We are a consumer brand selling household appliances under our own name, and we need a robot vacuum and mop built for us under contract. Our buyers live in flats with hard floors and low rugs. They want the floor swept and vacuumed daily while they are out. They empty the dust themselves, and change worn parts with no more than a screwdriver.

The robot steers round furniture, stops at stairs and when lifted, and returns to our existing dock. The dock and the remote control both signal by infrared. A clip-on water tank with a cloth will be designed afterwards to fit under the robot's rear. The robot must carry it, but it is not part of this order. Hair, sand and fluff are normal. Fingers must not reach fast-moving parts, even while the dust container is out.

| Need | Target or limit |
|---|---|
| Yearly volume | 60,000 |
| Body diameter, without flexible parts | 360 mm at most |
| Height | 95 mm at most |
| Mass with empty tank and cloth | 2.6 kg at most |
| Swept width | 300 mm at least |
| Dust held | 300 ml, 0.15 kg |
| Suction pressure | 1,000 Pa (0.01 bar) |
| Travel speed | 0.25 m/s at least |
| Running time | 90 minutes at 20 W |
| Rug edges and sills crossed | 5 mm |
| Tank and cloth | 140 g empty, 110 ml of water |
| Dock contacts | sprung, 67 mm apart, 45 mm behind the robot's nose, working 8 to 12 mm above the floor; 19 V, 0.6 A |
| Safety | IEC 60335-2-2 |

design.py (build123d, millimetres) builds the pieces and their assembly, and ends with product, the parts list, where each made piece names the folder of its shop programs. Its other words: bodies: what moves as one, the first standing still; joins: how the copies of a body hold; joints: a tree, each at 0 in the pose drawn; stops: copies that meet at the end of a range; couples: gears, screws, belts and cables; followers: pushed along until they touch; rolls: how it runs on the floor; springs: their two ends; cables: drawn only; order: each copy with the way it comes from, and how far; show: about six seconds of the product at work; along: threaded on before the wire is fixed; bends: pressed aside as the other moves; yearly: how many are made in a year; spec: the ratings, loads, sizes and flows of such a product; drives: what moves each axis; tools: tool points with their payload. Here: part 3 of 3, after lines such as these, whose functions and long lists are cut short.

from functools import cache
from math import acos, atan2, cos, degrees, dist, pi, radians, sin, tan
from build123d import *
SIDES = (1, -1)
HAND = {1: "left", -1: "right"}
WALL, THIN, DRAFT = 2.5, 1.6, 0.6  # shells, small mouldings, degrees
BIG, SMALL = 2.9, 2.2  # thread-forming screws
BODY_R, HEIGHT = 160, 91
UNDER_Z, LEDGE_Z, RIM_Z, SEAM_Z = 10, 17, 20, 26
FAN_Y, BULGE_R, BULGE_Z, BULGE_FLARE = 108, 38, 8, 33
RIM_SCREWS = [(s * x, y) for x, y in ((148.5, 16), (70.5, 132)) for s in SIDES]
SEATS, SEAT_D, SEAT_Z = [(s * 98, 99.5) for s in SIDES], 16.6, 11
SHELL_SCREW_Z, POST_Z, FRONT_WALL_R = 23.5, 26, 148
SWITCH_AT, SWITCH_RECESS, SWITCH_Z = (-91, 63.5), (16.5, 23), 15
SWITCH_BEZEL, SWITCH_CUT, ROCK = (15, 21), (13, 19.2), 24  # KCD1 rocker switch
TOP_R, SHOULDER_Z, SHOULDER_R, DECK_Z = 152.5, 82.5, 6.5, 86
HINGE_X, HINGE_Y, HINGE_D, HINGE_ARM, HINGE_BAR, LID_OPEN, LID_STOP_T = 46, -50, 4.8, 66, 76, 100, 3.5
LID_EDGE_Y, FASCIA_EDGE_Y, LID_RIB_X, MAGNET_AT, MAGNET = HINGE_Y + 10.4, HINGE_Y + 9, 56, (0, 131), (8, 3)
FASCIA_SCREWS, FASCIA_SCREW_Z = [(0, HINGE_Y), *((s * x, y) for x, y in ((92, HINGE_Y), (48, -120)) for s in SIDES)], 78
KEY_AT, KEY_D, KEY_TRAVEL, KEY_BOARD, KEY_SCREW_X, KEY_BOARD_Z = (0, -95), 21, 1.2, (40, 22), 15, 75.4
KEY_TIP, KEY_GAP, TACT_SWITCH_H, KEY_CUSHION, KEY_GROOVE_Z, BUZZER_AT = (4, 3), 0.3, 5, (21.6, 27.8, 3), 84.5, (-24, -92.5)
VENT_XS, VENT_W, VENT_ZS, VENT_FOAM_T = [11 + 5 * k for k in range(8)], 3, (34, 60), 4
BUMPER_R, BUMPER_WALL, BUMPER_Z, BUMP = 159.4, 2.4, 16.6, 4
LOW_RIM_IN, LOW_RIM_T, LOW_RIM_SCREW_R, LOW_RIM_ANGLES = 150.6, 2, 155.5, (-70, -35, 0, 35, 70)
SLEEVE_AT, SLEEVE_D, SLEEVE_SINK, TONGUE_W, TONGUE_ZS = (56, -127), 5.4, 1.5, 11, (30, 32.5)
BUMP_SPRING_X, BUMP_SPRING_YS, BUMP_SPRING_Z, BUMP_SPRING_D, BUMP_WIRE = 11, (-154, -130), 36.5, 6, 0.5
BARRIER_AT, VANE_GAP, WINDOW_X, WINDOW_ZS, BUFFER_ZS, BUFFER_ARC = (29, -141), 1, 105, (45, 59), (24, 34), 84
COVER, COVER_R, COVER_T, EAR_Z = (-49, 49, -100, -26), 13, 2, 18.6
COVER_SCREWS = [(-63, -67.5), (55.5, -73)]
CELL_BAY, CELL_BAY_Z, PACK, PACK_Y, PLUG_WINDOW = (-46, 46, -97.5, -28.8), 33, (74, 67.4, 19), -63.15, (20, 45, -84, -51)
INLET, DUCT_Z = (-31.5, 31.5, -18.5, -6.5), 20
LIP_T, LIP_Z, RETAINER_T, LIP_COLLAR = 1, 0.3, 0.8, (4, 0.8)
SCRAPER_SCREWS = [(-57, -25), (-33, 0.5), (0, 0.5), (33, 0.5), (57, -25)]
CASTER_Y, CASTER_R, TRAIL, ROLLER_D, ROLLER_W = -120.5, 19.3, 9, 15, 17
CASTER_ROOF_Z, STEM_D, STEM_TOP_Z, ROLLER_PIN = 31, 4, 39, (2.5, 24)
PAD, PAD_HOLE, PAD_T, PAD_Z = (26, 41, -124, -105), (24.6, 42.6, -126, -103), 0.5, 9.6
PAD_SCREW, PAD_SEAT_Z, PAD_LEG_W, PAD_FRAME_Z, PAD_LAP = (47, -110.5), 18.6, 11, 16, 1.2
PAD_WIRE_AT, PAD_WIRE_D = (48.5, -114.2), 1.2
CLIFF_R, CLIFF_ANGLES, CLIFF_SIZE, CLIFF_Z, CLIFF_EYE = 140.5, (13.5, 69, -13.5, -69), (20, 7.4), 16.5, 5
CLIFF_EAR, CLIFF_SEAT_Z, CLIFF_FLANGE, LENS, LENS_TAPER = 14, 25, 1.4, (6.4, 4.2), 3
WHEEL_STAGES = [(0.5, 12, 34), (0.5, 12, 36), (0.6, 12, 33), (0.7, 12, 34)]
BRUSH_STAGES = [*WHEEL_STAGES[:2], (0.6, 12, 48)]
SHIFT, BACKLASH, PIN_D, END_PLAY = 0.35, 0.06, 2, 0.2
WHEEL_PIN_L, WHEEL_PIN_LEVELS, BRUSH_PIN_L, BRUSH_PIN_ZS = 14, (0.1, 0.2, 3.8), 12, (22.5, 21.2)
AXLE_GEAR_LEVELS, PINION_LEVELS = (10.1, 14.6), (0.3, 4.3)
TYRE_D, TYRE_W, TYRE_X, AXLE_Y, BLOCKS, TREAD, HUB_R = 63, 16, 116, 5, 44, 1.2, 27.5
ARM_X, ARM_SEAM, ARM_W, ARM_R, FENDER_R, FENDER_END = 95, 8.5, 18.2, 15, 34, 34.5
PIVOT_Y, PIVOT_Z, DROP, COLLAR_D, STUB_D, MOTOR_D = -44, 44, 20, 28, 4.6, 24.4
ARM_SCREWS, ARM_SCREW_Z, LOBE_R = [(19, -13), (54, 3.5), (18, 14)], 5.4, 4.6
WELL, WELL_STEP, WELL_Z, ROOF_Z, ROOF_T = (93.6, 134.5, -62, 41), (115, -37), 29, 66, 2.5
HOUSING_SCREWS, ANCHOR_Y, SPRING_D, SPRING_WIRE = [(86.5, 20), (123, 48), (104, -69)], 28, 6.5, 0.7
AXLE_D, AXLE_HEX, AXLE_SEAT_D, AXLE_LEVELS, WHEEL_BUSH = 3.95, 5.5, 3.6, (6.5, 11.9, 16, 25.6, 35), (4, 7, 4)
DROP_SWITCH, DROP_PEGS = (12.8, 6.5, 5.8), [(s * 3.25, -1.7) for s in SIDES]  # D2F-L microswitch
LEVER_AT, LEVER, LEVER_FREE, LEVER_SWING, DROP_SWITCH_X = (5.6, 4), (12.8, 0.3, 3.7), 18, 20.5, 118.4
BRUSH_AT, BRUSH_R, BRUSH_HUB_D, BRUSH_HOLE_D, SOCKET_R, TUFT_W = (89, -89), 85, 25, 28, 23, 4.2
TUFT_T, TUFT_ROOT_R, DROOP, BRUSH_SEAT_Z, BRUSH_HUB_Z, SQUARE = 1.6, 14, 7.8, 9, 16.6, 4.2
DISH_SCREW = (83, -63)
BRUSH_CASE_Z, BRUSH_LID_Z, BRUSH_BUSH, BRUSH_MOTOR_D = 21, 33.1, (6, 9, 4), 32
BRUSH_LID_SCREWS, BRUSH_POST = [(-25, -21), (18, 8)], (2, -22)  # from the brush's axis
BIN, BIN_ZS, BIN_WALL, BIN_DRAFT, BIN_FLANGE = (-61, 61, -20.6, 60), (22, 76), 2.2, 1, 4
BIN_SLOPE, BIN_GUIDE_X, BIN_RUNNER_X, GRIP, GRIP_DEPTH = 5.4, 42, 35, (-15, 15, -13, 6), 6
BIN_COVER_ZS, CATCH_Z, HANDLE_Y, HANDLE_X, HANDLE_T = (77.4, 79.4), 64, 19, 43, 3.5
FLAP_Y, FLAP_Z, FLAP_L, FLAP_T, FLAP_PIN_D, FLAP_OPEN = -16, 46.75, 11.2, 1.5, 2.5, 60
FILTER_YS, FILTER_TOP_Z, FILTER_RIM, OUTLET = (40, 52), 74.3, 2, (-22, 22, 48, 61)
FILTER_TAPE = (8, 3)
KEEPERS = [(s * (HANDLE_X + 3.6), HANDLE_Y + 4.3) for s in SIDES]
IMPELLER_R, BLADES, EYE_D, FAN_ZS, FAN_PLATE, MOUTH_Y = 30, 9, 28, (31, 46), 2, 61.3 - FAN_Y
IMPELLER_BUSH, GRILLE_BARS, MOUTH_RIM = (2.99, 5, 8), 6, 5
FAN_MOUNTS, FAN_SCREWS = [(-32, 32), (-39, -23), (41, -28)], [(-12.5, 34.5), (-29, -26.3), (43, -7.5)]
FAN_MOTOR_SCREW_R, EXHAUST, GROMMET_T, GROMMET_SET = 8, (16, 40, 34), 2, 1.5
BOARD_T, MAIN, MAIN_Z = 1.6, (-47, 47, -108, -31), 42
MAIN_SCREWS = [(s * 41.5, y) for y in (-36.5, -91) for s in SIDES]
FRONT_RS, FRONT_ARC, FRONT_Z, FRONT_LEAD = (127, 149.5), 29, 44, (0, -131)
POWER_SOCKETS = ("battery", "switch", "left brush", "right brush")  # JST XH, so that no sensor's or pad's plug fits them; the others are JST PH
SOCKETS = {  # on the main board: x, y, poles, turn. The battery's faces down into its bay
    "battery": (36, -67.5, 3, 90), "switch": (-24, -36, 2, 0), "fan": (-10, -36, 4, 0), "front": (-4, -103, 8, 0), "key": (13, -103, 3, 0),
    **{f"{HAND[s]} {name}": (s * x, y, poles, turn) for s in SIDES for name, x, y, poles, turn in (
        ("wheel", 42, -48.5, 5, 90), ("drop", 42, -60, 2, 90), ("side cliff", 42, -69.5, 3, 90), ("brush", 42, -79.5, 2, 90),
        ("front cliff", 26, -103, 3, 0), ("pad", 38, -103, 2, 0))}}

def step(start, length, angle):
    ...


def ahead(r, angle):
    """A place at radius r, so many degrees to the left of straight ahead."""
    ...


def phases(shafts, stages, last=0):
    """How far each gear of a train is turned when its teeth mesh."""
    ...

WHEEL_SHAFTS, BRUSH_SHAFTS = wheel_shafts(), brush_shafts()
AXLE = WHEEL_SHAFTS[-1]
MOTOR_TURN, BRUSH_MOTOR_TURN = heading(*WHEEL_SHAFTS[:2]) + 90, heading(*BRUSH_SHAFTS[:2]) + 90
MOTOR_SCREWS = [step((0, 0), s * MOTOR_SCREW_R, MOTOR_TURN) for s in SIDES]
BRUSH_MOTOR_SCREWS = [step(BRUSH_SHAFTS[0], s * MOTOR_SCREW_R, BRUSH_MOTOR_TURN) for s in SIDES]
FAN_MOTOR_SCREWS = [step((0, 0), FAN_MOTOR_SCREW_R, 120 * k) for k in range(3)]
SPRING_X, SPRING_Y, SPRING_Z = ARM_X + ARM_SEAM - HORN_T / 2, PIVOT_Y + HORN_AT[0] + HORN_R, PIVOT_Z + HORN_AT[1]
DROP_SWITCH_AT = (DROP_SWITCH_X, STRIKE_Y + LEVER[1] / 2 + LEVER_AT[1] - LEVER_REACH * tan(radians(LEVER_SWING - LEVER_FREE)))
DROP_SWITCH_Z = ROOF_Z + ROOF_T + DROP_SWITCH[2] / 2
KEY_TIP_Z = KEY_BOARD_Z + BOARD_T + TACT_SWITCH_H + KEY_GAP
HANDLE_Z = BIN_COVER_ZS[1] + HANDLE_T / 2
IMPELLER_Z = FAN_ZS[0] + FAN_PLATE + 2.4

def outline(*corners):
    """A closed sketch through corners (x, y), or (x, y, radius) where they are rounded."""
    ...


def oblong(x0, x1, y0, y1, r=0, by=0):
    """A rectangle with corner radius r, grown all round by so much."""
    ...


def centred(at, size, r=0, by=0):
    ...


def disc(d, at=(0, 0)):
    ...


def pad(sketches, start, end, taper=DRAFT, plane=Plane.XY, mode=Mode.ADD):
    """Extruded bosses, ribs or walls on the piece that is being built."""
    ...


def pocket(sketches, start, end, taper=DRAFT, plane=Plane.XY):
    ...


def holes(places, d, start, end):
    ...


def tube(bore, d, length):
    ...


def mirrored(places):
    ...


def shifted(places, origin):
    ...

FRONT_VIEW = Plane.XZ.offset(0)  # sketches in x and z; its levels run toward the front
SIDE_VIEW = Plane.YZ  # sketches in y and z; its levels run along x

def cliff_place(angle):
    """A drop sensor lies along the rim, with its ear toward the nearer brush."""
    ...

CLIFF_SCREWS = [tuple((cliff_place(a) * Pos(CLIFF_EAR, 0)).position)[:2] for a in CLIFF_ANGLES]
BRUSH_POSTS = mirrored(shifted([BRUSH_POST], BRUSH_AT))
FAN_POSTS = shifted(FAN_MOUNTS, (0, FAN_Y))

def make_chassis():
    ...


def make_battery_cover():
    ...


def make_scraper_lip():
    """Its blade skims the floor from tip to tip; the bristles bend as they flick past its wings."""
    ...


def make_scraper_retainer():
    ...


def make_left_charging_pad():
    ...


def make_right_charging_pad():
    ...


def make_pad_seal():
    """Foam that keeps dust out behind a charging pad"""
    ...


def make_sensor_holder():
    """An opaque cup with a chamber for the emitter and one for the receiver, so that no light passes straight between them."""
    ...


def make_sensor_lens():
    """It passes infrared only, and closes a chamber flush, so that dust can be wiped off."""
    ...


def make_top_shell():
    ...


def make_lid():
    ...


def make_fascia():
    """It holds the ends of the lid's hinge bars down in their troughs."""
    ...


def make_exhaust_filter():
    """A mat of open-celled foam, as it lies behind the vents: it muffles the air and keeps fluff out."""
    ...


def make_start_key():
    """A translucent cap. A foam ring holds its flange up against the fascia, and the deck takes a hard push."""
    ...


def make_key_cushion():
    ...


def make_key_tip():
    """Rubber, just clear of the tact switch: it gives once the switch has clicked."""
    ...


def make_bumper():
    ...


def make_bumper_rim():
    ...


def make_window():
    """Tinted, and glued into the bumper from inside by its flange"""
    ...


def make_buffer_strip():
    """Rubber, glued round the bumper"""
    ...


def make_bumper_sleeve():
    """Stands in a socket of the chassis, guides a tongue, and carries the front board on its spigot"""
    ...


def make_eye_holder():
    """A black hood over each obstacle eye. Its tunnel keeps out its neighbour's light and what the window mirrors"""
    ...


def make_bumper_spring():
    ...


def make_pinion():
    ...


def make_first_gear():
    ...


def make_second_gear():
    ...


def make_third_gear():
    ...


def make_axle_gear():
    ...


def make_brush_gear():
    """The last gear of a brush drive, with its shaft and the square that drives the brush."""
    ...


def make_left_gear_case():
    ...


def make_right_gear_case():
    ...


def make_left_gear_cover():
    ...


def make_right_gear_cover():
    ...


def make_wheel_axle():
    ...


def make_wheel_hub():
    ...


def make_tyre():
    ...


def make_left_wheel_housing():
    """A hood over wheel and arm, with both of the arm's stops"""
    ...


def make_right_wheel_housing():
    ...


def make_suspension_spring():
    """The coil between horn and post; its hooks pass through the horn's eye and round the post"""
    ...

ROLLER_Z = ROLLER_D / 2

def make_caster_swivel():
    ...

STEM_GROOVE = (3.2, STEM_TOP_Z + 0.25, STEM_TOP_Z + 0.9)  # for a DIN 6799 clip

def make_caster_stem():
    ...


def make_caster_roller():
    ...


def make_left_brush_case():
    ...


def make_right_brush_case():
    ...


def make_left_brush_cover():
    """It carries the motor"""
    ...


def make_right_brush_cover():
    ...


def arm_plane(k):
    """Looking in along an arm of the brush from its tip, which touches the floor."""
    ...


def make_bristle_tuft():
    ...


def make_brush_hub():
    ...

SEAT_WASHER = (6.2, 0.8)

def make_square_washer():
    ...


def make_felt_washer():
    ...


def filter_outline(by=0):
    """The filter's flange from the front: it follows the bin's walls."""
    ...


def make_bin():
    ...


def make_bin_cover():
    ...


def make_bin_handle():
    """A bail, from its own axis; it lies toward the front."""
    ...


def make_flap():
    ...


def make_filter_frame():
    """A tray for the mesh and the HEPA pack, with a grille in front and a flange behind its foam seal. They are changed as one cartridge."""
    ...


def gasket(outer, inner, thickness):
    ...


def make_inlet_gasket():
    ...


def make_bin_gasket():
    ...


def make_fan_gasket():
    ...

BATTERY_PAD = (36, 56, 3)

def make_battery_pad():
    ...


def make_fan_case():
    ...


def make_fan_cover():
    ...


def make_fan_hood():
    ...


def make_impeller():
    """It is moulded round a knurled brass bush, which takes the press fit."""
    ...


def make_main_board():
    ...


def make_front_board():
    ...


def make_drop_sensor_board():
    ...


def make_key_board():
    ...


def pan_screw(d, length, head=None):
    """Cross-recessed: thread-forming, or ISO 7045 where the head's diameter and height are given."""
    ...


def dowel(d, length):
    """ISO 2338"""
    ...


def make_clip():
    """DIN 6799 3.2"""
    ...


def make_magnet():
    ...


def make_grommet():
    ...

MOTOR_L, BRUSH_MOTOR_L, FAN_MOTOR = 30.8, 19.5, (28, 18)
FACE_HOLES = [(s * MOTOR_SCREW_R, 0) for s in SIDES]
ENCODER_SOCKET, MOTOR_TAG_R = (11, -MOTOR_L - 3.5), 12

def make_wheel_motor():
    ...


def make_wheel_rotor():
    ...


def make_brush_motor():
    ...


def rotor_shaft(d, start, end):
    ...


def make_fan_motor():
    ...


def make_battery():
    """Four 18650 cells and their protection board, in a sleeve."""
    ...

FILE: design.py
def make_switch_case():
    """KCD1: the panel's face is z = 0, and the body lies below."""
    with BuildPart() as case:
        pad(centred((0, 0), SWITCH_BEZEL, 0.6), 0, 2, 0)
        pad(centred((0, 0), SWITCH_CUT, 0, -0.1), 0, -11, 0)
        for s in SIDES:  # barbs behind the panel, and two blades
            y = s * (SWITCH_CUT[1] / 2 - 0.1)
            pad(outline((y, -1.8), (y + s * 0.6, -1.8), (y, -7)), -3, 3, 0, SIDE_VIEW)
            pad(centred((0, s * 3.5), (4.8, 0.8)), -11, -17, 0)
        pocket(centred((0, 0), (11, 17.4)), 2, -5, 0)
        pocket(disc(2.1), -6, 6, 0, SIDE_VIEW)
    return case.part


def make_switch_rocker():
    with BuildPart() as rocker:
        pad(outline((-7.6, -2), (7.4, -1), (7.4, 4.8, 0.6), (0.5, 2.9, 8), (-8, 2.6, 0.6)), -5.25, 5.25, 0, SIDE_VIEW)
        pad(outline((-4.5, -8, 1), (4.5, -8, 1), (5.4, 0, 30), (4.5, 7.4, 1), (-4.5, 7.4, 1), (-5.4, 0, 30)), -3, 6, 0, mode=Mode.INTERSECT)
        pad(disc(2), -5.9, 5.9, 0, SIDE_VIEW)
    return rocker.part


def make_drop_switch():
    """It lies on its side."""
    length, depth, height = DROP_SWITCH
    with BuildPart() as case:
        pad(centred((0, 0), (length, depth)), -height / 2, height / 2, 0)
        pad([centred((x, -depth / 2 - 1.5), (0.5, 3)) for x in (-5, 0, 5)], -0.5, 0.5, 0)
        for s in SIDES:
            pad(centred(LEVER_AT, (1.6, 1.8)), s * (LEVER[2] / 2 + 0.1), s * height / 2, 0)
        holes(DROP_PEGS, 2, -height, height)
        holes([LEVER_AT], 0.9, -height, height)
    return case.part


def make_drop_lever():
    length, t, width = LEVER
    with BuildPart() as lever:
        pad(Pos(*LEVER_AT) * Rot(0, 0, -LEVER_FREE) * oblong(-length, 0, -t / 2, t / 2), -width / 2, width / 2, 0)
        pad(disc(0.8, LEVER_AT), -DROP_SWITCH[2] / 2, DROP_SWITCH[2] / 2, 0)
    return lever.part


def make_light_barrier():
    with BuildPart() as fork:
        pad(centred((0, 0), (13.4, 6)), 0, -9.5, 0)
        pocket(centred((0, 0), (5, 6)), -2.5, -9.5, 0)
    return fork.part


def make_filter_tape():
    """Stuck round the filter's frame, so that no air passes it by."""
    return gasket(filter_outline(FILTER_TAPE[1] - FILTER_RIM), filter_outline(-FILTER_RIM), FILTER_TAPE[0])


def make_mesh():
    with BuildPart() as mesh:
        pad(filter_outline(-FILTER_RIM - THIN - 0.2), -FILTER_YS[0] - THIN, -FILTER_YS[0] - THIN - 0.3, 0, FRONT_VIEW)
    return mesh.part


def make_hepa():
    """Pleated paper in a card edge."""
    front, back, pleats, x, rim = FILTER_YS[0] + THIN + 0.3, FILTER_YS[1], 28, BIN[1] - 7.5, FILTER_RIM + THIN
    folds = [(-x + k * x / pleats, front + 0.5 if k % 2 else back - 2.5) for k in range(2 * pleats + 1)]
    with BuildPart() as pack:
        pad(filter_outline(-rim - 0.15) - filter_outline(-rim - 1.5), -front, -back, 0, FRONT_VIEW)
        pad(outline((-x - 1, back - 2.5), *folds, (x + 1, back - 2.5), (x + 1, back - 0.5), *((u, v + 2) for u, v in folds[::-1]), (-x - 1, back - 0.5)),
            BIN_ZS[0] + BIN_WALL + rim + 0.8, FILTER_TOP_Z - rim - 0.8, 0)
    return pack.part


# ---------------------------------------------------------------- places

UP, DOWN, FRONT, BACK = (0, 0, 1), (0, 0, -1), (0, -1, 0), (0, 1, 0)
WHEEL_PHASES, BRUSH_PHASES = phases(WHEEL_SHAFTS, WHEEL_STAGES), phases(BRUSH_SHAFTS, BRUSH_STAGES)
BRUSH_FACE_Z, CLIFF_BOARD_Z = BRUSH_LID_Z + THIN, CLIFF_SEAT_Z + CLIFF_FLANGE


def arm_point(s, at, level=0):
    return [s * (ARM_X + level), PIVOT_Y + at[0], PIVOT_Z + at[1]]


def on_arm(s, at=(0, 0), level=0, turn=0, way=1):
    """A place on a wheel arm, with z outward (way 1) or inward."""
    return Plane(arm_point(s, at, level), x_dir=(0, *step((0, 0), 1, turn)), z_dir=(s * way, 0, 0)).location


def brush_point(s, at, z):
    return [s * (BRUSH_AT[0] + at[0]), BRUSH_AT[1] + at[1], z]


def on_brush(s, at=(0, 0), z=0, turn=0, way=1):
    return Plane(brush_point(s, at, z), x_dir=(s * cos(radians(turn)), sin(radians(turn)), 0), z_dir=(0, 0, way)).location


def on_housing(s):
    """The place of a wheel-drop switch, with its lever toward the front; the left one is turned over."""
    return Pos(s * DROP_SWITCH_AT[0], DROP_SWITCH_AT[1], DROP_SWITCH_Z) * Rot(0, 90 + 90 * s, 180)


def from_above(places, z, part):
    return [Pos(*at, z) * part for at in places]


def from_below(places, z, part):
    return [Pos(*at, z) * Rot(180, 0, 45) * part for at in places]


def toward_back(x, y, z):
    return Plane((x, y, z), x_dir=(1, 0, 0), z_dir=BACK).location


if __name__ == "__main__":
    big, small = (lambda length: pan_screw(BIG, length)), (lambda length: pan_screw(SMALL, length))
    pinion, first_gear, second_gear, third_gear, axle_gear = make_pinion(), make_first_gear(), make_second_gear(), make_third_gear(), make_axle_gear()
    wheel_motor, wheel_rotor, axle, hub, tyre = make_wheel_motor(), make_wheel_rotor(), make_wheel_axle(), make_wheel_hub(), make_tyre()
    wheel_bush, brush_bush, spring, bumper_spring = tube(*WHEEL_BUSH), tube(*BRUSH_BUSH), make_suspension_spring(), make_bumper_spring()
    brush_motor, brush_rotor = make_brush_motor(), rotor_shaft(PIN_D, -BRUSH_MOTOR_L, THIN + PINION_LEVELS[1])
    brush_gear, brush_hub, tuft, square_washer, felt = make_brush_gear(), make_brush_hub(), make_bristle_tuft(), make_square_washer(), make_felt_washer()
    holder, cliff_board, drop_switch, drop_lever = make_sensor_holder(), make_drop_sensor_board(), make_drop_switch(), make_drop_lever()
    sleeve, barrier, magnet, grommet, lens = make_bumper_sleeve(), make_light_barrier(), make_magnet(), make_grommet(), make_sensor_lens()
    pad_seal, spacer, washer = make_pad_seal(), tube(3.1, 4, FAN_PLATE + 2 * GROMMET_SET), tube(3.2, 7, 0.5)  # ISO 7089 M3
    fan, switch, caster = Pos(0, FAN_Y), Pos(*SWITCH_AT, SWITCH_Z) * Rot(180, 0, 0), Pos(0, CASTER_Y)
    roller, keeper_z = Pos(0, CASTER_Y + TRAIL, ROLLER_Z) * Rot(0, 90, 0), BIN_COVER_ZS[1] + HANDLE_T + 0.3
    rim_z, grommet_z, retainer_z = BUMPER_Z - LOW_RIM_T, FAN_ZS[0] + FAN_PLATE + GROMMET_SET, UNDER_Z - LIP_COLLAR[1] - RETAINER_T
    assembly = Compound(children=[
        make_chassis(),  # Chassis-1
        make_top_shell(),  # Top shell-1
        *from_below(RIM_SCREWS + SEATS, SHELL_SCREW_Z, big(13)),  # Shell screw
        make_exhaust_filter(),  # Exhaust filter-1
        make_fascia(),  # Fascia-1
        *from_below(FASCIA_SCREWS, FASCIA_SCREW_Z, big(9.5)),  # Fascia screw
        make_lid(),  # Lid-1
        *[Pos(*MAGNET_AT, z) * magnet for z in (DECK_Z - MAGNET[1] - 0.1, DECK_Z + 0.1)],  # Magnet
        Pos(*KEY_AT) * make_start_key(),  # Start key-1
        Pos(*KEY_AT, KEY_TIP_Z) * make_key_tip(),  # Key tip-1
        Pos(*KEY_AT, KEY_GROOVE_Z) * make_key_cushion(),  # Key cushion-1
        Pos(*KEY_AT, KEY_BOARD_Z) * make_key_board(),  # Key board-1
        *from_below(shifted(mirrored([(KEY_SCREW_X, 0)]), KEY_AT), KEY_BOARD_Z, small(6.5)),  # Key board screw
        make_bumper(),  # Bumper-1
        make_bumper_rim(),  # Bumper rim-1
        *[from_below([ahead(LOW_RIM_SCREW_R, a)], rim_z + (0 if a else 0.6), small(9.5))[0] for a in LOW_RIM_ANGLES],  # Rim screw
        make_window(),  # Infrared window-1
        make_buffer_strip(),  # Buffer strip-1
        *from_above(mirrored([SLEEVE_AT]), 0, sleeve),  # Bumper sleeve
        *[toward_back(s * BUMP_SPRING_X, BUMP_SPRING_YS[0], BUMP_SPRING_Z) * bumper_spring for s in SIDES],  # Bumper spring
        Pos(0, 0, FRONT_Z) * make_front_board(),  # Front board-1
        *from_above(mirrored([BARRIER_AT]), FRONT_Z, barrier),  # Light barrier
        make_eye_holder(),  # Eye holder-1
        *from_above(mirrored([SLEEVE_AT]), FRONT_Z + BOARD_T + THIN, big(25)),  # Sleeve screw
        Pos(0, 0, MAIN_Z) * make_main_board(),  # Main board-1
        *from_above(MAIN_SCREWS, MAIN_Z + BOARD_T, big(8)),  # Board screw
        Pos(0, PACK_Y, UNDER_Z + COVER_T) * make_battery(),  # Battery-1
        Pos(0, PACK_Y, CELL_BAY_Z - BATTERY_PAD[2]) * make_battery_pad(),  # Battery pad-1

        make_battery_cover(),  # Battery cover-1
        *from_below(COVER_SCREWS, EAR_Z - THIN, big(9.5)),  # Battery cover screw
        switch * make_switch_case(),  # Switch case-1
        switch * make_switch_rocker(),  # Switch rocker-1
        make_left_charging_pad(),  # Left charging pad-1
        make_right_charging_pad(),  # Right charging pad-1
        *[Pos(0, 0, PAD_FRAME_Z + 1) * Rot(0, turn, 0) * pad_seal for turn in (0, 180)],  # Pad seal
        *from_above(mirrored([PAD_SCREW]), PAD_SEAT_Z + PAD_T, small(6.5)),  # Pad screw
        *[cliff_place(a) * holder for a in CLIFF_ANGLES],  # Sensor holder
        *[cliff_place(a) * Pos(s * CLIFF_EYE, 0, CLIFF_Z) * lens for a in CLIFF_ANGLES for s in SIDES],  # Sensor lens
        *[Pos(0, 0, CLIFF_BOARD_Z) * cliff_place(a) * cliff_board for a in CLIFF_ANGLES],  # Drop sensor board
        *from_above(CLIFF_SCREWS, CLIFF_BOARD_Z + BOARD_T, small(8)),  # Sensor screw
        make_scraper_lip(),  # Scraper lip-1
        Pos(0, 0, retainer_z) * make_scraper_retainer(),  # Scraper retainer-1
        *from_below(SCRAPER_SCREWS, retainer_z, small(8)),  # Scraper screw
        caster * make_caster_swivel(),  # Caster swivel-1
        caster * make_caster_stem(),  # Caster stem-1
        caster * Pos(0, 0, STEM_GROOVE[1] + 0.025) * make_clip(),  # Caster clip-1
        roller * make_caster_roller(),  # Caster roller-1
        roller * Pos(0, 0, -ROLLER_PIN[1] / 2) * dowel(*ROLLER_PIN),  # Roller pin-1
        on_arm(1) * make_left_gear_case(),  # Left gear case-1
        on_arm(-1) * make_right_gear_case(),  # Right gear case-1
        on_arm(1) * make_left_gear_cover(),  # Left gear cover-1
        on_arm(-1) * make_right_gear_cover(),  # Right gear cover-1
        *[on_arm(s, at, ARM_SCREW_Z, way=-1) * small(9.5) for s in SIDES for at in ARM_SCREWS],  # Gearbox screw
        *[on_arm(s, turn=MOTOR_TURN) * wheel_motor for s in SIDES],  # Wheel motor
        *[on_arm(s) * wheel_rotor for s in SIDES],  # Wheel rotor
        *[on_arm(s, at, THIN) * pan_screw(3, 5, (5.6, 2.4)) for s in SIDES for at in MOTOR_SCREWS],  # Wheel motor screw
        *[on_arm(s, (0, 0), THIN + PINION_LEVELS[0], WHEEL_PHASES[0]) * pinion for s in SIDES],  # Pinion
        *[on_arm(s, WHEEL_SHAFTS[1], THIN, WHEEL_PHASES[1]) * first_gear for s in SIDES],  # First gear
        *[on_arm(s, WHEEL_SHAFTS[2], THIN, WHEEL_PHASES[2]) * second_gear for s in SIDES],  # Second gear
        *[on_arm(s, WHEEL_SHAFTS[3], THIN, WHEEL_PHASES[3]) * third_gear for s in SIDES],  # Third gear
        *[on_arm(s, at, level) * dowel(PIN_D, WHEEL_PIN_L) for s in SIDES for at, level in zip(WHEEL_SHAFTS[1:4], WHEEL_PIN_LEVELS)],  # Gear pin
        *[on_arm(s, AXLE, THIN) * axle_gear for s in SIDES],  # Axle gear
        *[on_arm(s, AXLE) * axle for s in SIDES],  # Wheel axle
        *[on_arm(s, AXLE, top - WHEEL_BUSH[2]) * wheel_bush for s in SIDES for top in (THIN + AXLE_GEAR_LEVELS[0] - END_PLAY, AXLE_LEVELS[3] - 0.6)],  # Wheel bush
        *[on_arm(s, AXLE, TYRE_X - ARM_X) * hub for s in SIDES],  # Wheel hub
        *[on_arm(s, AXLE, TYRE_X - ARM_X) * tyre for s in SIDES],  # Tyre
        make_left_wheel_housing(),  # Left wheel housing-1
        make_right_wheel_housing(),  # Right wheel housing-1
        *from_above(mirrored(HOUSING_SCREWS), WELL_Z + WALL, big(9.5)),  # Housing screw
        *[toward_back(s * SPRING_X, SPRING_Y, SPRING_Z) * spring for s in SIDES],  # Suspension spring
        *[on_housing(s) * drop_switch for s in SIDES],  # Drop switch
        *[on_housing(s) * drop_lever for s in SIDES],  # Drop lever
        Pos(*brush_point(1, (0, 0), 0)) * make_left_brush_case(),  # Left brush case-1
        Pos(*brush_point(-1, (0, 0), 0)) * make_right_brush_case(),  # Right brush case-1
        Pos(*brush_point(1, (0, 0), 0)) * make_left_brush_cover(),  # Left brush cover-1
        Pos(*brush_point(-1, (0, 0), 0)) * make_right_brush_cover(),  # Right brush cover-1
        *[on_brush(s, at, BRUSH_FACE_Z) * small(8) for s in SIDES for at in BRUSH_LID_SCREWS],  # Brush cover screw
        *from_above(BRUSH_POSTS, BRUSH_FACE_Z, big(9.5)),  # Brush drive screw
        *from_below(mirrored([DISH_SCREW]), BRUSH_CASE_Z - 2, big(16)),  # Dish screw
        *[on_brush(s, BRUSH_SHAFTS[0], BRUSH_FACE_Z, BRUSH_MOTOR_TURN, -1) * brush_motor for s in SIDES],  # Brush motor
        *[on_brush(s, BRUSH_SHAFTS[0], BRUSH_FACE_Z, way=-1) * brush_rotor for s in SIDES],  # Brush rotor
        *[on_brush(s, at, BRUSH_LID_Z, way=-1) * pan_screw(2.5, 5, (5, 2.1)) for s in SIDES for at in BRUSH_MOTOR_SCREWS],  # Brush motor screw
        *[on_brush(s, BRUSH_SHAFTS[0], BRUSH_LID_Z - PINION_LEVELS[0], BRUSH_PHASES[0], -1) * pinion for s in SIDES],  # Pinion
        *[on_brush(s, BRUSH_SHAFTS[1], BRUSH_LID_Z, BRUSH_PHASES[1], -1) * first_gear for s in SIDES],  # First gear
        *[on_brush(s, BRUSH_SHAFTS[2], BRUSH_LID_Z, BRUSH_PHASES[2], -1) * second_gear for s in SIDES],  # Second gear
        *[on_brush(s, at, z) * dowel(PIN_D, BRUSH_PIN_L) for s in SIDES for at, z in zip(BRUSH_SHAFTS[1:3], BRUSH_PIN_ZS)],  # Brush gear pin
        *[on_brush(s) * brush_gear for s in SIDES],  # Brush gear
        *from_above(mirrored([BRUSH_AT]), BRUSH_CASE_Z + 1.9 - BRUSH_BUSH[2], brush_bush),  # Brush bush
        *from_above(mirrored([BRUSH_AT]), BRUSH_HUB_Z, felt),  # Felt washer
        *from_above(mirrored([BRUSH_AT]), 0, brush_hub),  # Brush hub
        *[Pos(*at) * arm_plane(k).location * tuft for at in mirrored([BRUSH_AT]) for k in range(3)],  # Bristle tuft
        *[on_brush(s, z=BRUSH_SEAT_Z - SEAT_WASHER[1], turn=-12) * square_washer for s in SIDES],  # Square washer
        *from_below(mirrored([BRUSH_AT]), BRUSH_SEAT_Z - SEAT_WASHER[1], small(9.5)),  # Brush screw
        fan * make_fan_case(),  # Fan case-1
        fan * make_fan_cover(),  # Fan cover-1
        fan * make_fan_hood(),  # Fan hood-1
        *from_above(shifted(FAN_SCREWS, (0, FAN_Y)), FAN_ZS[1] + FAN_PLATE, small(8)),  # Fan cover screw
        fan * Pos(0, 0, FAN_ZS[0]) * make_fan_motor(),  # Fan motor-1
        fan * Pos(0, 0, FAN_ZS[0]) * rotor_shaft(3, -FAN_MOTOR[1], 10),  # Fan rotor-1
        *from_above(shifted(FAN_MOTOR_SCREWS, (0, FAN_Y)), FAN_ZS[0] + FAN_PLATE, pan_screw(2, 5, (4, 1.6))),  # Fan motor screw
        fan * make_impeller(),  # Impeller-1
        fan * Pos(0, 0, IMPELLER_Z - THIN) * tube(*IMPELLER_BUSH),  # Impeller bush-1
        *from_above(FAN_POSTS, FAN_ZS[0], grommet),  # Grommet
        *from_above(FAN_POSTS, FAN_ZS[0] - GROMMET_SET, spacer),  # Fan spacer
        *from_above(FAN_POSTS, grommet_z, washer),  # Fan washer
        *from_above(FAN_POSTS, grommet_z + 0.5, big(13)),  # Fan mount screw
        Pos(0, FAN_Y + MOUTH_Y, OUTLET[2]) * Rot(90 - BIN_SLOPE, 0, 0) * Pos(0, -OUTLET[2]) * make_fan_gasket(),  # Fan gasket-1
        Pos(0, 0, DUCT_Z) * make_inlet_gasket(),  # Inlet gasket-1
        make_bin(),  # Bin-1
        make_bin_cover(),  # Bin cover-1
        Pos(0, 0, BIN_COVER_ZS[0] - 2) * make_bin_gasket(),  # Bin gasket-1
        Pos(0, HANDLE_Y, HANDLE_Z) * make_bin_handle(),  # Bin handle-1
        *from_above(KEEPERS, keeper_z, washer),  # Keeper washer
        *from_above(KEEPERS, keeper_z + 0.5, big(6.5)),  # Keeper screw
        Pos(0, FLAP_Y, FLAP_Z) * make_flap(),  # Flap-1
        make_filter_frame(),  # Filter frame-1
        FRONT_VIEW.offset(THIN - FILTER_YS[1]).location * make_filter_tape(),  # Filter tape-1
        make_mesh(),  # Filter mesh-1
        make_hepa(),  # HEPA filter-1
    ])


# ---------------------------------------------------------------- product

def made(names, material, finish, **more):
    return {name: {"folder": name.lower().replace(" ", "_"), "material": material, "finish": finish, **more} for name in names}


def bought(names, what, **more):
    return {name: {"bought": what, **more} for name in names}


def handed(*names):
    return [f"{HAND[s].title()} {name}" for name in names for s in SIDES]


def copies(name, count, first=1):
    return [f"{name}-{first + k}" for k in range(count)]


def side(name, s, each=1, after=0):
    """The copies of a piece on one side, where each side has so many; the left ones come first."""
    return copies(name, each, after + 1 + each * (s < 0))


def own(name, s):
    return f"{HAND[s].title()} {name}-1"


def tapped(places, d, pitch):
    return [{"male": False, "d": d, "pitch": pitch, "from": [*at, 0], "to": [*at, -4]} for at in places]


def put(what, way=None, travel=30):
    return {"put": what if isinstance(what, list) else [what], **({"from": list(way), "travel": travel} if way else {})}


def group(name, *steps):
    return {"group": name, "steps": list(steps)}


def hinge(name, on, at, axis, **more):
    return {"name": name, "type": "hinge", "on": on, "moves": name, "at": list(at), "axis": list(axis), **more}


def slide(name, on, at, axis, travel, **more):
    return {"name": name, "type": "slide", "on": on, "moves": name, "at": list(at), "axis": list(axis), "range": [0, travel], **more}


def train(joints, gears, stages):
    """Each gear follows the next one toward the output."""
    return [{"follows": a, "drive": b, "ratio": -driven / driver, "between": [ga, gb]}
            for a, b, ga, gb, (_, driver, driven) in zip(joints, joints[1:], gears, gears[1:], stages)][::-1]


def lead(d, colour, socket, points, body="frame", pole=1):
    """A lead from its first point, on that body, to a pole of a socket on the main board."""
    *at, poles, turn = SOCKETS[socket]
    x, y = step(at, (pole - (poles + 1) / 2) * (2.5 if socket in POWER_SOCKETS else 2), turn)
    way = [*points, ((x, y, MAIN_Z - 7), UP) if socket == "battery" else ((x, y, MAIN_Z + BOARD_T + 6), DOWN)]
    return {"d": d, "finish": f"{colour} plastic", "through": [[body if k == 0 else "frame", list(at), list(along)] for k, (at, along) in enumerate(way)]}


def loom(d, colour, socket, ends, along, *points, body="frame", poles=(1, 2)):
    """A loom has a core for each pole of its plug."""
    return [lead(d, shade, socket, [(end, along), *(([v + k * d * 0.45 for v in at], way) for at, way in points)], body, pole)
            for k, end, shade, pole in zip(SIDES, ends, (colour, "black"), poles)]


def astride(at, by):
    return [[v + k * dv for v, dv in zip(at, by)] for k in SIDES]


def wheel_drive(s):
    hand, out, inward = HAND[s], (s, 0, 0), (-s, 0, 0)
    one = lambda name: side(name, s)[0]
    arm, case, cover, pins, bushes = f"{hand} arm", own("gear case", s), own("gear cover", s), side("Gear pin", s, 3), side("Wheel bush", s, 2)
    shafts = [f"{hand} {name}" for name in ("wheel rotor", "first gear", "second gear", "third gear", "wheel")]
    gears = [one(name) for name in ("Pinion", "First gear", "Second gear", "Third gear", "Axle gear")]
    return {
        "bodies": {arm: [case, cover, one("Wheel motor"), *pins, *bushes, *side("Gearbox screw", s, 3), *side("Wheel motor screw", s, 2)],
                   shafts[0]: [one("Wheel rotor"), gears[0]], **{name: [gear] for name, gear in zip(shafts[1:4], gears[1:4])},
                   shafts[4]: [gears[4], one("Wheel axle"), one("Wheel hub"), one("Tyre")], f"{hand} drop lever": [one("Drop lever")]},
        "joins": [[bushes[0], case, "press"], [bushes[1], cover, "press"],
                  [gears[0], one("Wheel rotor"), "press"], [one("Wheel hub"), one("Wheel axle"), "press"],
                  [one("Tyre"), one("Wheel hub"), "overmould"], [one("Drop switch"), own("wheel housing", s), "press"]],
        "joints": [hinge(arm, "frame", arm_point(s, (0, 0), ARM_SEAM), (-1, 0, 0), range=[0, DROP], lifted=True),
                   *(hinge(name, arm, arm_point(s, at, ARM_SEAM), (1, 0, 0)) for name, at in zip(shafts, WHEEL_SHAFTS)),
                   hinge(f"{hand} drop lever", "frame", (on_housing(s) * Pos(*LEVER_AT)).position, (0, 0, -s), range=[0, LEVER_SWING])],
        "stops": [{"joint": arm, "at": at, "between": [case, own("wheel housing", s)]} for at in (0, DROP)],
        "couples": train(shafts, gears, WHEEL_STAGES),
        "springs": [{"copy": one("Suspension spring"), "from": [arm, [s * SPRING_X, SPRING_Y, SPRING_Z]], "to": ["frame", [s * SPRING_X, ANCHOR_Y, SPRING_Z]]}],
        # 66:1, two thirds efficient: 2.3 mN m from the motor at 5,600 rpm, and 6 mN m at the driver's limit of 0.4 A
        "drives": [{"joint": shafts[4], "by": [one("Wheel motor"), one("Wheel rotor")], "rated": 0.1, "peak": 0.25, "speed": 510}],
        # The tyre is not slid on but moulded over the hub
        "order": [group(f"{hand} wheel", put(one("Wheel hub")), put(one("Tyre"), out)),
                  group(f"{hand} arm", put(case), put(bushes[0], out), put([one("Wheel motor"), one("Wheel rotor")], inward, 40), put(side("Wheel motor screw", s, 2), out),
                        put(gears[0], out), put(pins, out), *(put(gear, out) for gear in gears[1:4]), put(one("Wheel axle"), out), put(gears[4], out, 40),
                        put(cover, out, 40), put(bushes[1], out), put(side("Gearbox screw", s, 3), inward, 50), put(f"@{hand} wheel", out))]}


def brush_drive(s):
    hand = HAND[s]
    one = lambda name: side(name, s)[0]
    case, cover, pins, tufts = own("brush case", s), own("brush cover", s), side("Brush gear pin", s, 2), side("Bristle tuft", s, 3)
    shafts = [f"{hand} brush{name}" for name in (" rotor", " first gear", " second gear", "")]
    gears = [*(side(name, s, after=2)[0] for name in ("Pinion", "First gear", "Second gear")), one("Brush gear")]
    return {
        "bodies": {shafts[0]: [one("Brush rotor"), gears[0]], shafts[1]: [gears[1]], shafts[2]: [gears[2]],
                   shafts[3]: [gears[3], one("Brush hub"), *tufts, one("Square washer"), one("Brush screw")]},
        "joins": [[one("Brush bush"), case, "press"], [gears[0], one("Brush rotor"), "press"],
                  [one("Felt washer"), case, "glue"], *([one("Brush hub"), tuft, "overmould"] for tuft in tufts)],
        "joints": [hinge(name, "frame", brush_point(s, at, BRUSH_CASE_Z), (0, 0, -s)) for name, at in zip(shafts, BRUSH_SHAFTS)],
        "couples": train(shafts, gears, BRUSH_STAGES),
        # 34:1, three quarters efficient: 1.2 mN m from the motor at 5,100 rpm. The square drives the brush, so its screw carries no torque
        "drives": [{"joint": shafts[3], "by": [one("Brush motor"), one("Brush rotor")], "rated": 0.03, "peak": 0.08, "speed": 900}],
        # The hub is not put on but moulded over the tufts
        "order": [group(f"{hand} brush", put(tufts), put(one("Brush hub"), UP)),
                  group(f"{hand} brush motor", put(cover), put([one("Brush motor"), one("Brush rotor")], UP), put(side("Brush motor screw", s, 2), DOWN), put(gears[0], DOWN)),
                  group(f"{hand} brush drive", put(case), put([one("Brush bush"), *pins], UP), put(one("Felt washer"), DOWN), put(gears[3], UP), put(gears[2], UP), put(gears[1], UP),
                        put(f"@{hand} brush motor", UP), put(side("Brush cover screw", s, 2), UP))]}


def side_leads(s):
    hand, inward, top = HAND[s], (-s, 0, 0), MAIN_Z + 18
    encoder, pad_foot = arm_point(s, step((0, 0), ENCODER_SOCKET[0], MOTOR_TURN), ENCODER_SOCKET[1]), (s * PAD_WIRE_AT[0], PAD_WIRE_AT[1], PAD_SEAT_Z + PAD_T)
    tags = [brush_point(s, step(BRUSH_SHAFTS[0], k * MOTOR_TAG_R, BRUSH_MOTOR_TURN), BRUSH_FACE_Z + BRUSH_MOTOR_L + 2.5) for k in SIDES]
    front_cliff, side_cliff = (astride((*ahead(CLIFF_R, s * a), CLIFF_BOARD_Z + BOARD_T), (*ahead(-1.7, s * a), 0)) for a in CLIFF_ANGLES[:2])
    drop_tags = astride((s * DROP_SWITCH_AT[0], DROP_SWITCH_AT[1] + 6.3, DROP_SWITCH_Z), (5, 0, 0))  # the contact that opens when the wheel drops
    return [
        *loom(1.8, "orange", f"{hand} wheel", astride(encoder, (0, 2, 0)), (0, *step((0, 0), 1, MOTOR_TURN)), ((s * 51.5, -48, top + 5), inward), body=f"{hand} arm", poles=(5, 4)),
        *loom(1.2, "green", f"{hand} drop", drop_tags, BACK, ((s * 125.5, -13, 72), (s, 0, 0)), ((s * 131, -27, 72), FRONT), ((s * 120, -60, 72), (-s * 0.6, -0.8, 0)),
              ((s * 92, -76, 72), inward), ((s * 54, -60, top + 4), inward)),
        # The right motor is wired the other way round, so that both brushes sweep inward
        *loom(1.2, "red", f"{hand} brush", tags[::s], UP, ((s * 51, -80, top + 3), inward), poles=(2, 1)),
        *loom(1.3, "yellow", f"{hand} side cliff", side_cliff, UP, ((s * 122, -58, 44), (-s * 0.4, -0.7, 0.6)), ((s * 102, -75, top + 1), inward), ((s * 54, -69.5, top + 2), inward), poles=(1, 3)),
        *loom(1.3, "yellow", f"{hand} front cliff", front_cliff, UP, ((s * 31.5, -128.5, 34.5), BACK), ((s * 27, -116, 50), UP), ((s * 26, -109.5, top - 2), BACK), poles=(1, 3)),
        lead(1.4, "red" if s > 0 else "black", f"{hand} pad", [(pad_foot, UP), ((s * 38.5, -116, 50), UP), ((s * 38, -109.5, top - 2), BACK)])]


def other_leads():
    return [
        *loom(1.8, "red", "battery", astride((35.5, -37, 26.6), (0.6, 0, -0.9)), (0.7, -0.7, 0.1),  # long enough to lay the pack beside the bay and plug it in
              ((42, -46, 22), (0.1, -0.7, -0.7)), ((42.3, -58, 15.5), FRONT), ((42.3, -84, 15.5), FRONT), ((42, -90.5, 22), UP), ((42, -84, 28.5), BACK),
              ((39.5, -73.5, 29), (-0.5, 0.8, 0.3)), poles=(1, 3)),
        *loom(1.6, "red", "switch", astride((*SWITCH_AT, SWITCH_Z + 17), (0, 3.5, 0)), UP, ((-80, 45, 50), FRONT), ((-79, -22, 63), FRONT),
              ((-66, -35.5, 63), (1, 0, 0)), ((-35, -36, 62), (1, 0, 0))),
        *loom(1.8, "blue", "fan", astride((FAN_MOTOR[0] / 2, FAN_Y, 20), (0, 0, 1.5)), (1, 0, 0), ((52, 102, 23), (0.8, -0.6, 0)), ((77, 62, 23), FRONT),
              ((78, 10, 36), (0, -0.7, 0.7)), ((78, -22, 65), (0, -1, 0.2)), ((65, -35.5, 66), (-1, 0, 0)), ((4, -36, 66), (-1, 0, 0))),
        *loom(2, "white", "front", astride((*FRONT_LEAD, FRONT_Z + BOARD_T + 6), (3, 0, 0)), UP, ((-2, -117, 63), BACK)),
        *loom(1.3, "white", "key", astride((KEY_AT[0], KEY_AT[1] + 8, KEY_BOARD_Z), (1.7, 0, 0)), DOWN,  # long enough to lift the top and unplug it
              ((-2, -76, 61), BACK), ((6, -52, 60), (1, 0, 0)), ((14, -76, 61), FRONT), ((13, -95, 61), FRONT), poles=(1, 3))]


DRIVE_UNITS = [unit(s) for unit in (wheel_drive, brush_drive) for s in SIDES]
of_drives = lambda key: [item for unit in DRIVE_UNITS for item in unit.get(key, [])]
GREY, DARK, BLACK, WHITE = "#4a4a4a plastic", "#303030 plastic", "#161616 plastic", "#e8e4d8 plastic"
BLACK_STEEL = {"finish": "blackened steel"}
WHEEL_MOTOR = "brushed DC motor 370, 12 V 3 W, 5600 rpm, with knurled shaft and Hall encoder"
BRUSH_MOTOR = "brushed DC motor 500, 12 V 1 W, 5100 rpm, with knurled shaft"
FAN_DRIVE = "brushless motor 2818, 14.4 V 10 W, 15000 rpm, with ball bearings, driver and speed output"
ROCKER, MICROSWITCH = "rocker switch KCD1, 6 A", "microswitch D2F-L, 30 V 1 A, with sprung hinge lever"

product = {
    "name": "Robot vacuum and mop",
    "yearly": 60000,
    "pieces": {
        **made(["Chassis", "Battery cover", "Top shell", "Bumper", "Bumper rim"], "ABS", GREY),
        **made(["Lid", "Fascia", "Bin handle", "Filter frame", "Flap", "Fan case", "Fan cover", "Fan hood"], "ABS", DARK),
        **made([*handed("gear case", "gear cover", "wheel housing", "brush case"), "Wheel hub", "Sensor holder", "Eye holder"], "ABS", BLACK),
        **made(["Pinion", "First gear", "Second gear", "Third gear", "Axle gear", "Brush gear", "Bumper sleeve"], "acetal (POM)", WHITE),
        **made(["Caster swivel"], "acetal (POM)", BLACK),
        **made(["Caster roller", "Brush hub", *handed("brush cover")], "PA6", "#202020 plastic"),
        **made(["Impeller"], "PA6-GF30", WHITE),
        **made(["Infrared window", "Sensor lens"], "PC", "#242428 plastic"),
        **made(["Bin", "Bin cover"], "PC", "clear"),
        **made(["Tyre"], "TPE", "#808080 rubber"),
        **made(["Scraper lip", "Buffer strip", "Key tip"], "rubber", "#262626 rubber"),
        **made(["Start key"], "PC", "light grey plastic"),
        **made(["Inlet gasket", "Bin gasket", "Fan gasket", "Battery pad", "Pad seal", "Key cushion"], "foam", "black foam"),
        **made(["Felt washer"], "felt", "black felt"),
        **made(["Scraper retainer", "Square washer"], "stainless steel 304", "polished stainless steel"),
        **made(handed("charging pad"), "brass C260", "nickel"),
        **made(["Wheel axle", "Caster stem"], "cold-heading steel C10C", "zinc steel"),
        **made(["Suspension spring", "Bumper spring"], "spring steel", "zinc steel"),
        **made(["Main board", "Front board", "Key board"], "FR4", "green"),
        **made(["Drop sensor board"], "FR4", "black"),
        **bought(["Wheel motor"], WHEEL_MOTOR, finish="zinc steel", grams=56, threads=tapped(FACE_HOLES, 3, 0.5)),
        **bought(["Wheel rotor"], WHEEL_MOTOR, finish="steel", grams=3),
        **bought(["Brush motor"], BRUSH_MOTOR, finish="zinc steel", grams=45, threads=tapped(FACE_HOLES, 2.5, 0.45)),
        **bought(["Brush rotor"], BRUSH_MOTOR, finish="steel", grams=0.6),
        **bought(["Fan motor"], FAN_DRIVE, finish="zinc steel", grams=58, threads=tapped(FAN_MOTOR_SCREWS, 2, 0.4)),
        **bought(["Fan rotor"], FAN_DRIVE, finish="steel", grams=1.5),
        **bought(["Battery"], "lithium-ion battery pack 4S 18650, 14.6 V 2.2 Ah, with protection board and thermistor", finish="blue plastic", grams=200),
        **bought(["Switch case"], ROCKER, finish=DARK, material="PA6", grams=3),
        **bought(["Switch rocker"], ROCKER, finish=DARK, material="PA6", grams=1),
        **bought(["Drop switch"], MICROSWITCH, finish=BLACK, grams=0.5),
        **bought(["Drop lever"], MICROSWITCH, finish="stainless steel", grams=0.1),
        **bought(["Light barrier"], "slotted photo-interrupter ITR9608, 3.3 V", finish=BLACK, grams=0.6),
        **bought(["Bristle tuft"], "tuft of nylon bristles, 73 long", finish="#1c1c1c plastic", material="PA6", grams=0.4, flexible=True),
        **bought(["HEPA filter"], "pleated HEPA filter 110 x 43 x 10", finish="white paper", grams=8),
        **bought(["Filter mesh"], "nylon filter mesh 110 x 43", finish="light grey fabric", grams=0.6),
        **bought(["Filter tape"], "self-adhesive foam tape 8 x 3", finish="black foam", material="foam", grams=0.4),
        **bought(["Exhaust filter"], "reticulated filter foam 20 ppi, 104 x 32 x 4", finish="black foam", material="foam", grams=0.4),
        **bought(["Wheel bush"], "sintered bronze bush 4x7x4", finish="bronze", material="sintered bronze"),
        **bought(["Brush bush"], "sintered bronze bush 6x9x4", finish="bronze", material="sintered bronze"),
        **bought(["Grommet"], "rubber grommet 4x9x6", finish="black rubber", material="rubber"),
        **bought(["Fan spacer"], "steel spacer 3.1x4x5", finish="zinc steel", material="mild steel S235"),
        **bought(["Impeller bush"], "knurled brass moulding insert 3x5x8, plain bore", finish="brass", material="brass C360"),
        **bought(["Magnet"], "MAGNET 8x3"),
        **bought(["Caster clip"], "DIN6799 3.2"),
        **bought(["Roller pin"], "ISO2338 2.5x24"),
        **bought(["Gear pin"], "ISO2338 2x14"),
        **bought(["Brush gear pin"], "ISO2338 2x12"),
        **bought(["Fan washer", "Keeper washer"], "ISO7089 M3"),
        **bought(["Wheel motor screw"], "ISO7045 M3x5"),  # all motor screws have a locking patch
        **bought(["Brush motor screw"], "ISO7045 M2.5x5"),
        **bought(["Fan motor screw"], "ISO7045 M2x5"),
        **bought(["Keeper screw"], "TAPPING 2.9x6.5"),
        **bought(["Board screw"], "TAPPING 2.9x8"),
        **bought(["Fascia screw", "Battery cover screw", "Housing screw", "Brush drive screw"], "TAPPING 2.9x9.5", **BLACK_STEEL),
        **bought(["Shell screw", "Fan mount screw"], "TAPPING 2.9x13", **BLACK_STEEL),
        **bought(["Dish screw"], "TAPPING 2.9x16", **BLACK_STEEL),
        **bought(["Sleeve screw"], "TAPPING 2.9x25"),
        **bought(["Key board screw", "Pad screw"], "TAPPING 2.2x6.5"),
        **bought(["Sensor screw", "Scraper screw", "Brush cover screw", "Fan cover screw"], "TAPPING 2.2x8", **BLACK_STEEL),
        **bought(["Rim screw", "Gearbox screw", "Brush screw"], "TAPPING 2.2x9.5", **BLACK_STEEL)},
    "bodies": {
        "frame": ["Chassis-1"],
        **{name: members for unit in DRIVE_UNITS for name, members in unit["bodies"].items()},
        "caster": ["Caster swivel-1", "Caster stem-1", "Caster clip-1", "Roller pin-1"],
        "roller": ["Caster roller-1"],
        "fan": ["Fan rotor-1", "Impeller-1", "Impeller bush-1"],
        "bumper": ["Bumper-1", "Bumper rim-1", "Infrared window-1", "Buffer strip-1", *copies("Rim screw", 5)],
        "lid": ["Lid-1", "Magnet-2"],
        "bin": ["Bin-1", "Bin cover-1", "Bin gasket-1", "Filter frame-1", "Filter tape-1", "Filter mesh-1", "HEPA filter-1", *copies("Keeper washer", 2), *copies("Keeper screw", 2)],
        "handle": ["Bin handle-1"],
        "flap": ["Flap-1"],
        "key": ["Start key-1", "Key tip-1"],
        "rocker": ["Switch rocker-1"]},
    "joins": [
        *of_drives("joins"),
        ["Caster stem-1", "Caster swivel-1", "press"], ["Roller pin-1", "Caster swivel-1", "snap"], ["Flap-1", "Bin-1", "snap"],
        ["Impeller-1", "Impeller bush-1", "overmould"], ["Impeller bush-1", "Fan rotor-1", "press"],
        ["Switch case-1", "Chassis-1", "snap"], ["Bin cover-1", "Bin-1", "snap"], ["Fan hood-1", "Fan cover-1", "weld"],  # welded by ultrasound
        *([barrier, "Front board-1", "solder"] for barrier in copies("Light barrier", 2)), *([seal, "Chassis-1", "glue"] for seal in copies("Pad seal", 2)),
        *([lens, f"Sensor holder-{k // 2 + 1}", "glue"] for k, lens in enumerate(copies("Sensor lens", 8))),
        *([a + "-1", b + "-1", "glue"] for a, b in (
            ("Infrared window", "Bumper"), ("Buffer strip", "Bumper"), ("Magnet", "Top shell"), ("Key cushion", "Top shell"),
            ("Key tip", "Start key"), ("Battery pad", "Chassis"), ("Inlet gasket", "Chassis"), ("Filter tape", "Filter frame"), ("HEPA filter", "Filter frame"),
            ("Bin gasket", "Bin cover"), ("Fan gasket", "Fan hood"), ("Exhaust filter", "Top shell"), ("Filter mesh", "Filter frame"))),
        ["Magnet-2", "Lid-1", "glue"]],
    "joints": [
        *of_drives("joints"),
        hinge("caster", "frame", (0, CASTER_Y, CASTER_ROOF_Z), UP),
        hinge("roller", "caster", (0, CASTER_Y + TRAIL, ROLLER_Z), (1, 0, 0)),
        hinge("fan", "frame", (0, FAN_Y, FAN_ZS[0]), UP),
        slide("bumper", "frame", (0, SLEEVE_AT[1], TONGUE_ZS[0]), BACK, BUMP),  # a glancing blow also yaws it on its sleeves
        hinge("lid", "frame", (0, HINGE_Y, DECK_Z), (1, 0, 0), range=[0, LID_OPEN], holds_by="hand"),  # the magnets hold it shut, its weight open
        slide("bin", "frame", (0, HANDLE_Y, BIN_ZS[0]), UP, 76, comes_out=True, holds_by="hand", after={"lid": LID_OPEN}),
        hinge("handle", "bin", (0, HANDLE_Y, HANDLE_Z), (-1, 0, 0), range=[0, 180], holds_by="hand", after={"lid": LID_OPEN}),
        hinge("flap", "bin", (0, FLAP_Y, FLAP_Z), (1, 0, 0), range=[0, FLAP_OPEN], holds_by="load"),
        slide("key", "frame", (*KEY_AT, HEIGHT), DOWN, KEY_TRAVEL, holds_by="hand"),
        hinge("rocker", "frame", (*SWITCH_AT, SWITCH_Z), (-1, 0, 0), range=[0, ROCK], holds_by=["Switch case-1", "Switch rocker-1"])],
    "stops": [
        *of_drives("stops"),
        {"joint": "bumper", "at": 0, "between": ["Bumper-1", "Bumper sleeve-1"]}, {"joint": "bumper", "at": BUMP, "between": ["Bumper-1", "Chassis-1"]},
        *({"joint": "lid", "at": at, "between": ["Lid-1", "Top shell-1"]} for at in (0, LID_OPEN)),
        {"joint": "key", "at": 0, "between": ["Start key-1", "Fascia-1"]}, {"joint": "key", "at": KEY_TRAVEL, "between": ["Start key-1", "Top shell-1"]},
        {"joint": "bin", "at": 0, "between": ["Bin-1", "Chassis-1"]},
        {"joint": "flap", "at": 0, "between": ["Flap-1", "Bin-1"]}, {"joint": "flap", "at": FLAP_OPEN, "between": ["Flap-1", "Bin cover-1"]}],
    "couples": of_drives("couples"),
    "followers": [{"joint": f"{HAND[s]} drop lever", "between": [side("Drop lever", s)[0], own("gear cover", s)], "toward": -1} for s in SIDES],
    "bends": [["Key cushion-1", "Start key-1"], ["Key tip-1", "Key board-1"], *([tuft, "Scraper lip-1"] for tuft in copies("Bristle tuft", 6))],
    "springs": [
        *of_drives("springs"),
        *({"copy": side("Bumper spring", s)[0], "from": ["bumper", [s * BUMP_SPRING_X, BUMP_SPRING_YS[0], BUMP_SPRING_Z]],
           "to": ["frame", [s * BUMP_SPRING_X, BUMP_SPRING_YS[1], BUMP_SPRING_Z]]} for s in SIDES)],
    "drives": [*of_drives("drives"), {"joint": "fan", "by": ["Fan motor-1", "Fan rotor-1"], "rated": 0.005, "peak": 0.01, "speed": 90000}],
    "tools": [{"on": "Bin-1", "at": [0, HANDLE_Y, sum(BIN_ZS) / 2], "payload_kg": 0.15}],  # 300 ml of dust
    "rolls": {"along": list(FRONT), "wheels": [["left wheel", "Tyre-1"], ["right wheel", "Tyre-2"], ["roller", "Caster roller-1"]]},
    # Rails: VBAT 14.6 V, 2.5 A at most, from the pack through the fuse; VM is VBAT behind the rocker switch, which stops every drive;
    #   DOCK 19 V, 0.6 A, from the pads through a BQ24650 charger (16.8 V, 0.5 A, with the pack's thermistor), which needs no controller, to VBAT;
    #   +5V, 0.3 A, from a step-down converter that VM or DOCK feeds, each through a diode; +3V3, 0.25 A, from a regulator on +5V;
    #   SENSORS, 3.3 V, 0.2 A, is +3V3 behind a switch that is open while the robot sleeps.
    # Wheel motors: a DRV8870 each, limited to 0.4 A, orange lead, which also brings the Hall encoder to a timer input.
    # Brush motors: a low-side switch with current shunt each, 0.3 A, red lead. Fan: VM, 0.8 A, speed input and output, blue lead.
    # Drop sensors: a switch pulses their emitters, and four analogue inputs read them lit and dark, yellow leads. Wheel-drop switches: two inputs, green leads.
    # Light barriers, obstacle pairs and the receiver for dock and remote: front board, thick white lead. Start key and lamp: thin white lead.
    "cables": [*side_leads(1), *side_leads(-1), *other_leads()],
    "order": [
        *of_drives("order"),
        group("caster", put("Caster swivel-1"), put("Caster stem-1", UP)),
        group("roller", put("Caster roller-1"), put("Roller pin-1", (1, 0, 0))),
        group("impeller", put("Impeller bush-1"), put("Impeller-1", UP)),  # not put on but moulded over its bush
        group("hood", put("Fan cover-1"), put("Fan hood-1", UP), put("Fan gasket-1", FRONT)),  # welded on an anvil, away from the motor
        group("blower", put("Fan case-1"), put(["Fan motor-1", "Fan rotor-1"], DOWN), put(copies("Fan motor screw", 3), UP), put("@impeller", UP),
              put(copies("Grommet", 3), UP), put(copies("Fan spacer", 3), UP), put("@hood", UP), put(copies("Fan cover screw", 3), UP)),
        *(group(f"sensor {k + 1}", put(holder), put(copies("Sensor lens", 2, 2 * k + 1), DOWN)) for k, holder in enumerate(copies("Sensor holder", 4))),
        group("bumper", put("Bumper-1"), put("Infrared window-1", BACK), put("Buffer strip-1", FRONT), put(copies("Bumper spring", 2), BACK)),
        group("front board", put("Front board-1"), put(copies("Light barrier", 2), DOWN)),
        group("lid", put("Lid-1"), put("Magnet-2", DOWN)),
        group("key", put("Start key-1"), put("Key tip-1", DOWN)),
        group("top", put("Top shell-1"), {"put": ["Exhaust filter-1"], "path": [[0, -2, 0], [0, 0, -45]]}, put(["Magnet-1", "Key cushion-1"], UP),
              put("@key", UP), put("@lid", UP), put("Fascia-1", UP), put(copies("Fascia screw", len(FASCIA_SCREWS)), DOWN),
              put("Key board-1", DOWN), put(copies("Key board screw", 2), DOWN)),
        group("filter", put("Filter frame-1"), put("Filter mesh-1", BACK), put("HEPA filter-1", BACK), put("Filter tape-1", FRONT)),
        group("bin cover", put("Bin cover-1"), put("Bin gasket-1", DOWN), put("Bin handle-1", UP), put(copies("Keeper washer", 2), UP), put(copies("Keeper screw", 2), UP)),

        group("bin", put("Bin-1"), put("Flap-1", UP), put("@filter", UP, 55), put("@bin cover", UP)),
        put("Chassis-1"),
        put("@caster", DOWN, 45), put("@roller", DOWN), put("Caster clip-1", (-1, 0, 0), 8),
        put(["Switch case-1", "Switch rocker-1"], DOWN),
        *({"put": [own("charging pad", s)], "path": [[s * (PAD_LAP + 0.2), 0, 0], [0, 0, 30]]} for s in SIDES),
        *(put(f"@sensor {k + 1}", UP) for k in range(4)), put("Inlet gasket-1", UP),
        put([*copies("Pad seal", 2), *copies("Drop sensor board", 4)], UP), put([*copies("Pad screw", 2), *copies("Sensor screw", 4)], UP),
        put("@left arm", UP, 50), put("@right arm", UP, 50), put([own("wheel housing", s) for s in SIDES], UP, 55), put(copies("Housing screw", 6), UP, 50),
        *(put([side("Drop switch", s)[0], side("Drop lever", s)[0]], UP) for s in SIDES), put(copies("Suspension spring", 2), UP),
        put("@left brush drive", UP, 50), put("@right brush drive", UP, 50), put(copies("Brush drive screw", 2), UP),
        put("@blower", UP, 50), put(copies("Fan washer", 3), UP), put(copies("Fan mount screw", 3), UP),
        put("Main board-1", UP), put(copies("Board screw", 4), UP),
        put("@bumper", FRONT, 60), put(copies("Bumper sleeve", 2), UP, 20), {"put": ["@front board"], "path": [[0, 0, 14], [0, 12, 0], [0, 0, 40]]},
        {"put": ["Eye holder-1"], "path": [[0, 0, 14], [0, 12, 0], [0, 0, 40]]}, put(copies("Sleeve screw", 2), UP, 26),
        put("Bumper rim-1", DOWN), put(copies("Rim screw", 5), DOWN),
        put("@bin", UP, 60), put("@top", UP, 65), put([*copies("Shell screw", 6), *copies("Dish screw", 2)], DOWN),
        put("Scraper lip-1", DOWN), put("Scraper retainer-1", DOWN), put(copies("Scraper screw", 5), DOWN),
        put("Battery pad-1", DOWN), put("Battery-1", DOWN), put("Battery cover-1", DOWN), put(copies("Battery cover screw", 2), DOWN),
        put("@left brush", DOWN), put("@right brush", DOWN), put(copies("Square washer", 2), DOWN), put(copies("Brush screw", 2), DOWN)],
    "show": [
        {"move": {"roll": 300, "left brush": 1080, "right brush": 1080, "fan": 3600, "flap": FLAP_OPEN}, "seconds": 2, "steady": True},
        {"move": {"bumper": BUMP}, "seconds": 0.3},
        {"move": {"bumper": 0, "roll": 200, "caster": 180, "left brush": 1440, "right brush": 1440, "fan": 5400}, "seconds": 1},
        {"move": {"lid": LID_OPEN, "flap": 0}, "seconds": 1},
        {"move": {"handle": 90}, "seconds": 0.5},
        {"move": {"bin": 76}, "seconds": 1.2}],
    "spec": {"size": [None, None, HEIGHT], "grams": 2350, "volts": 14.6, "watts": 20, "run_hours": 1.5,
             "flows": [{"of": "air", "bar": 0.01, "in": [0, (INLET[2] + INLET[3]) / 2, DUCT_Z - 5], "open": {"flap": FLAP_OPEN}, "bore": 8,
                        "out": [VENT_XS[3], ((BODY_R - WALL / 2) ** 2 - VENT_XS[3] ** 2) ** 0.5, sum(VENT_ZS) / 2]}]},
}
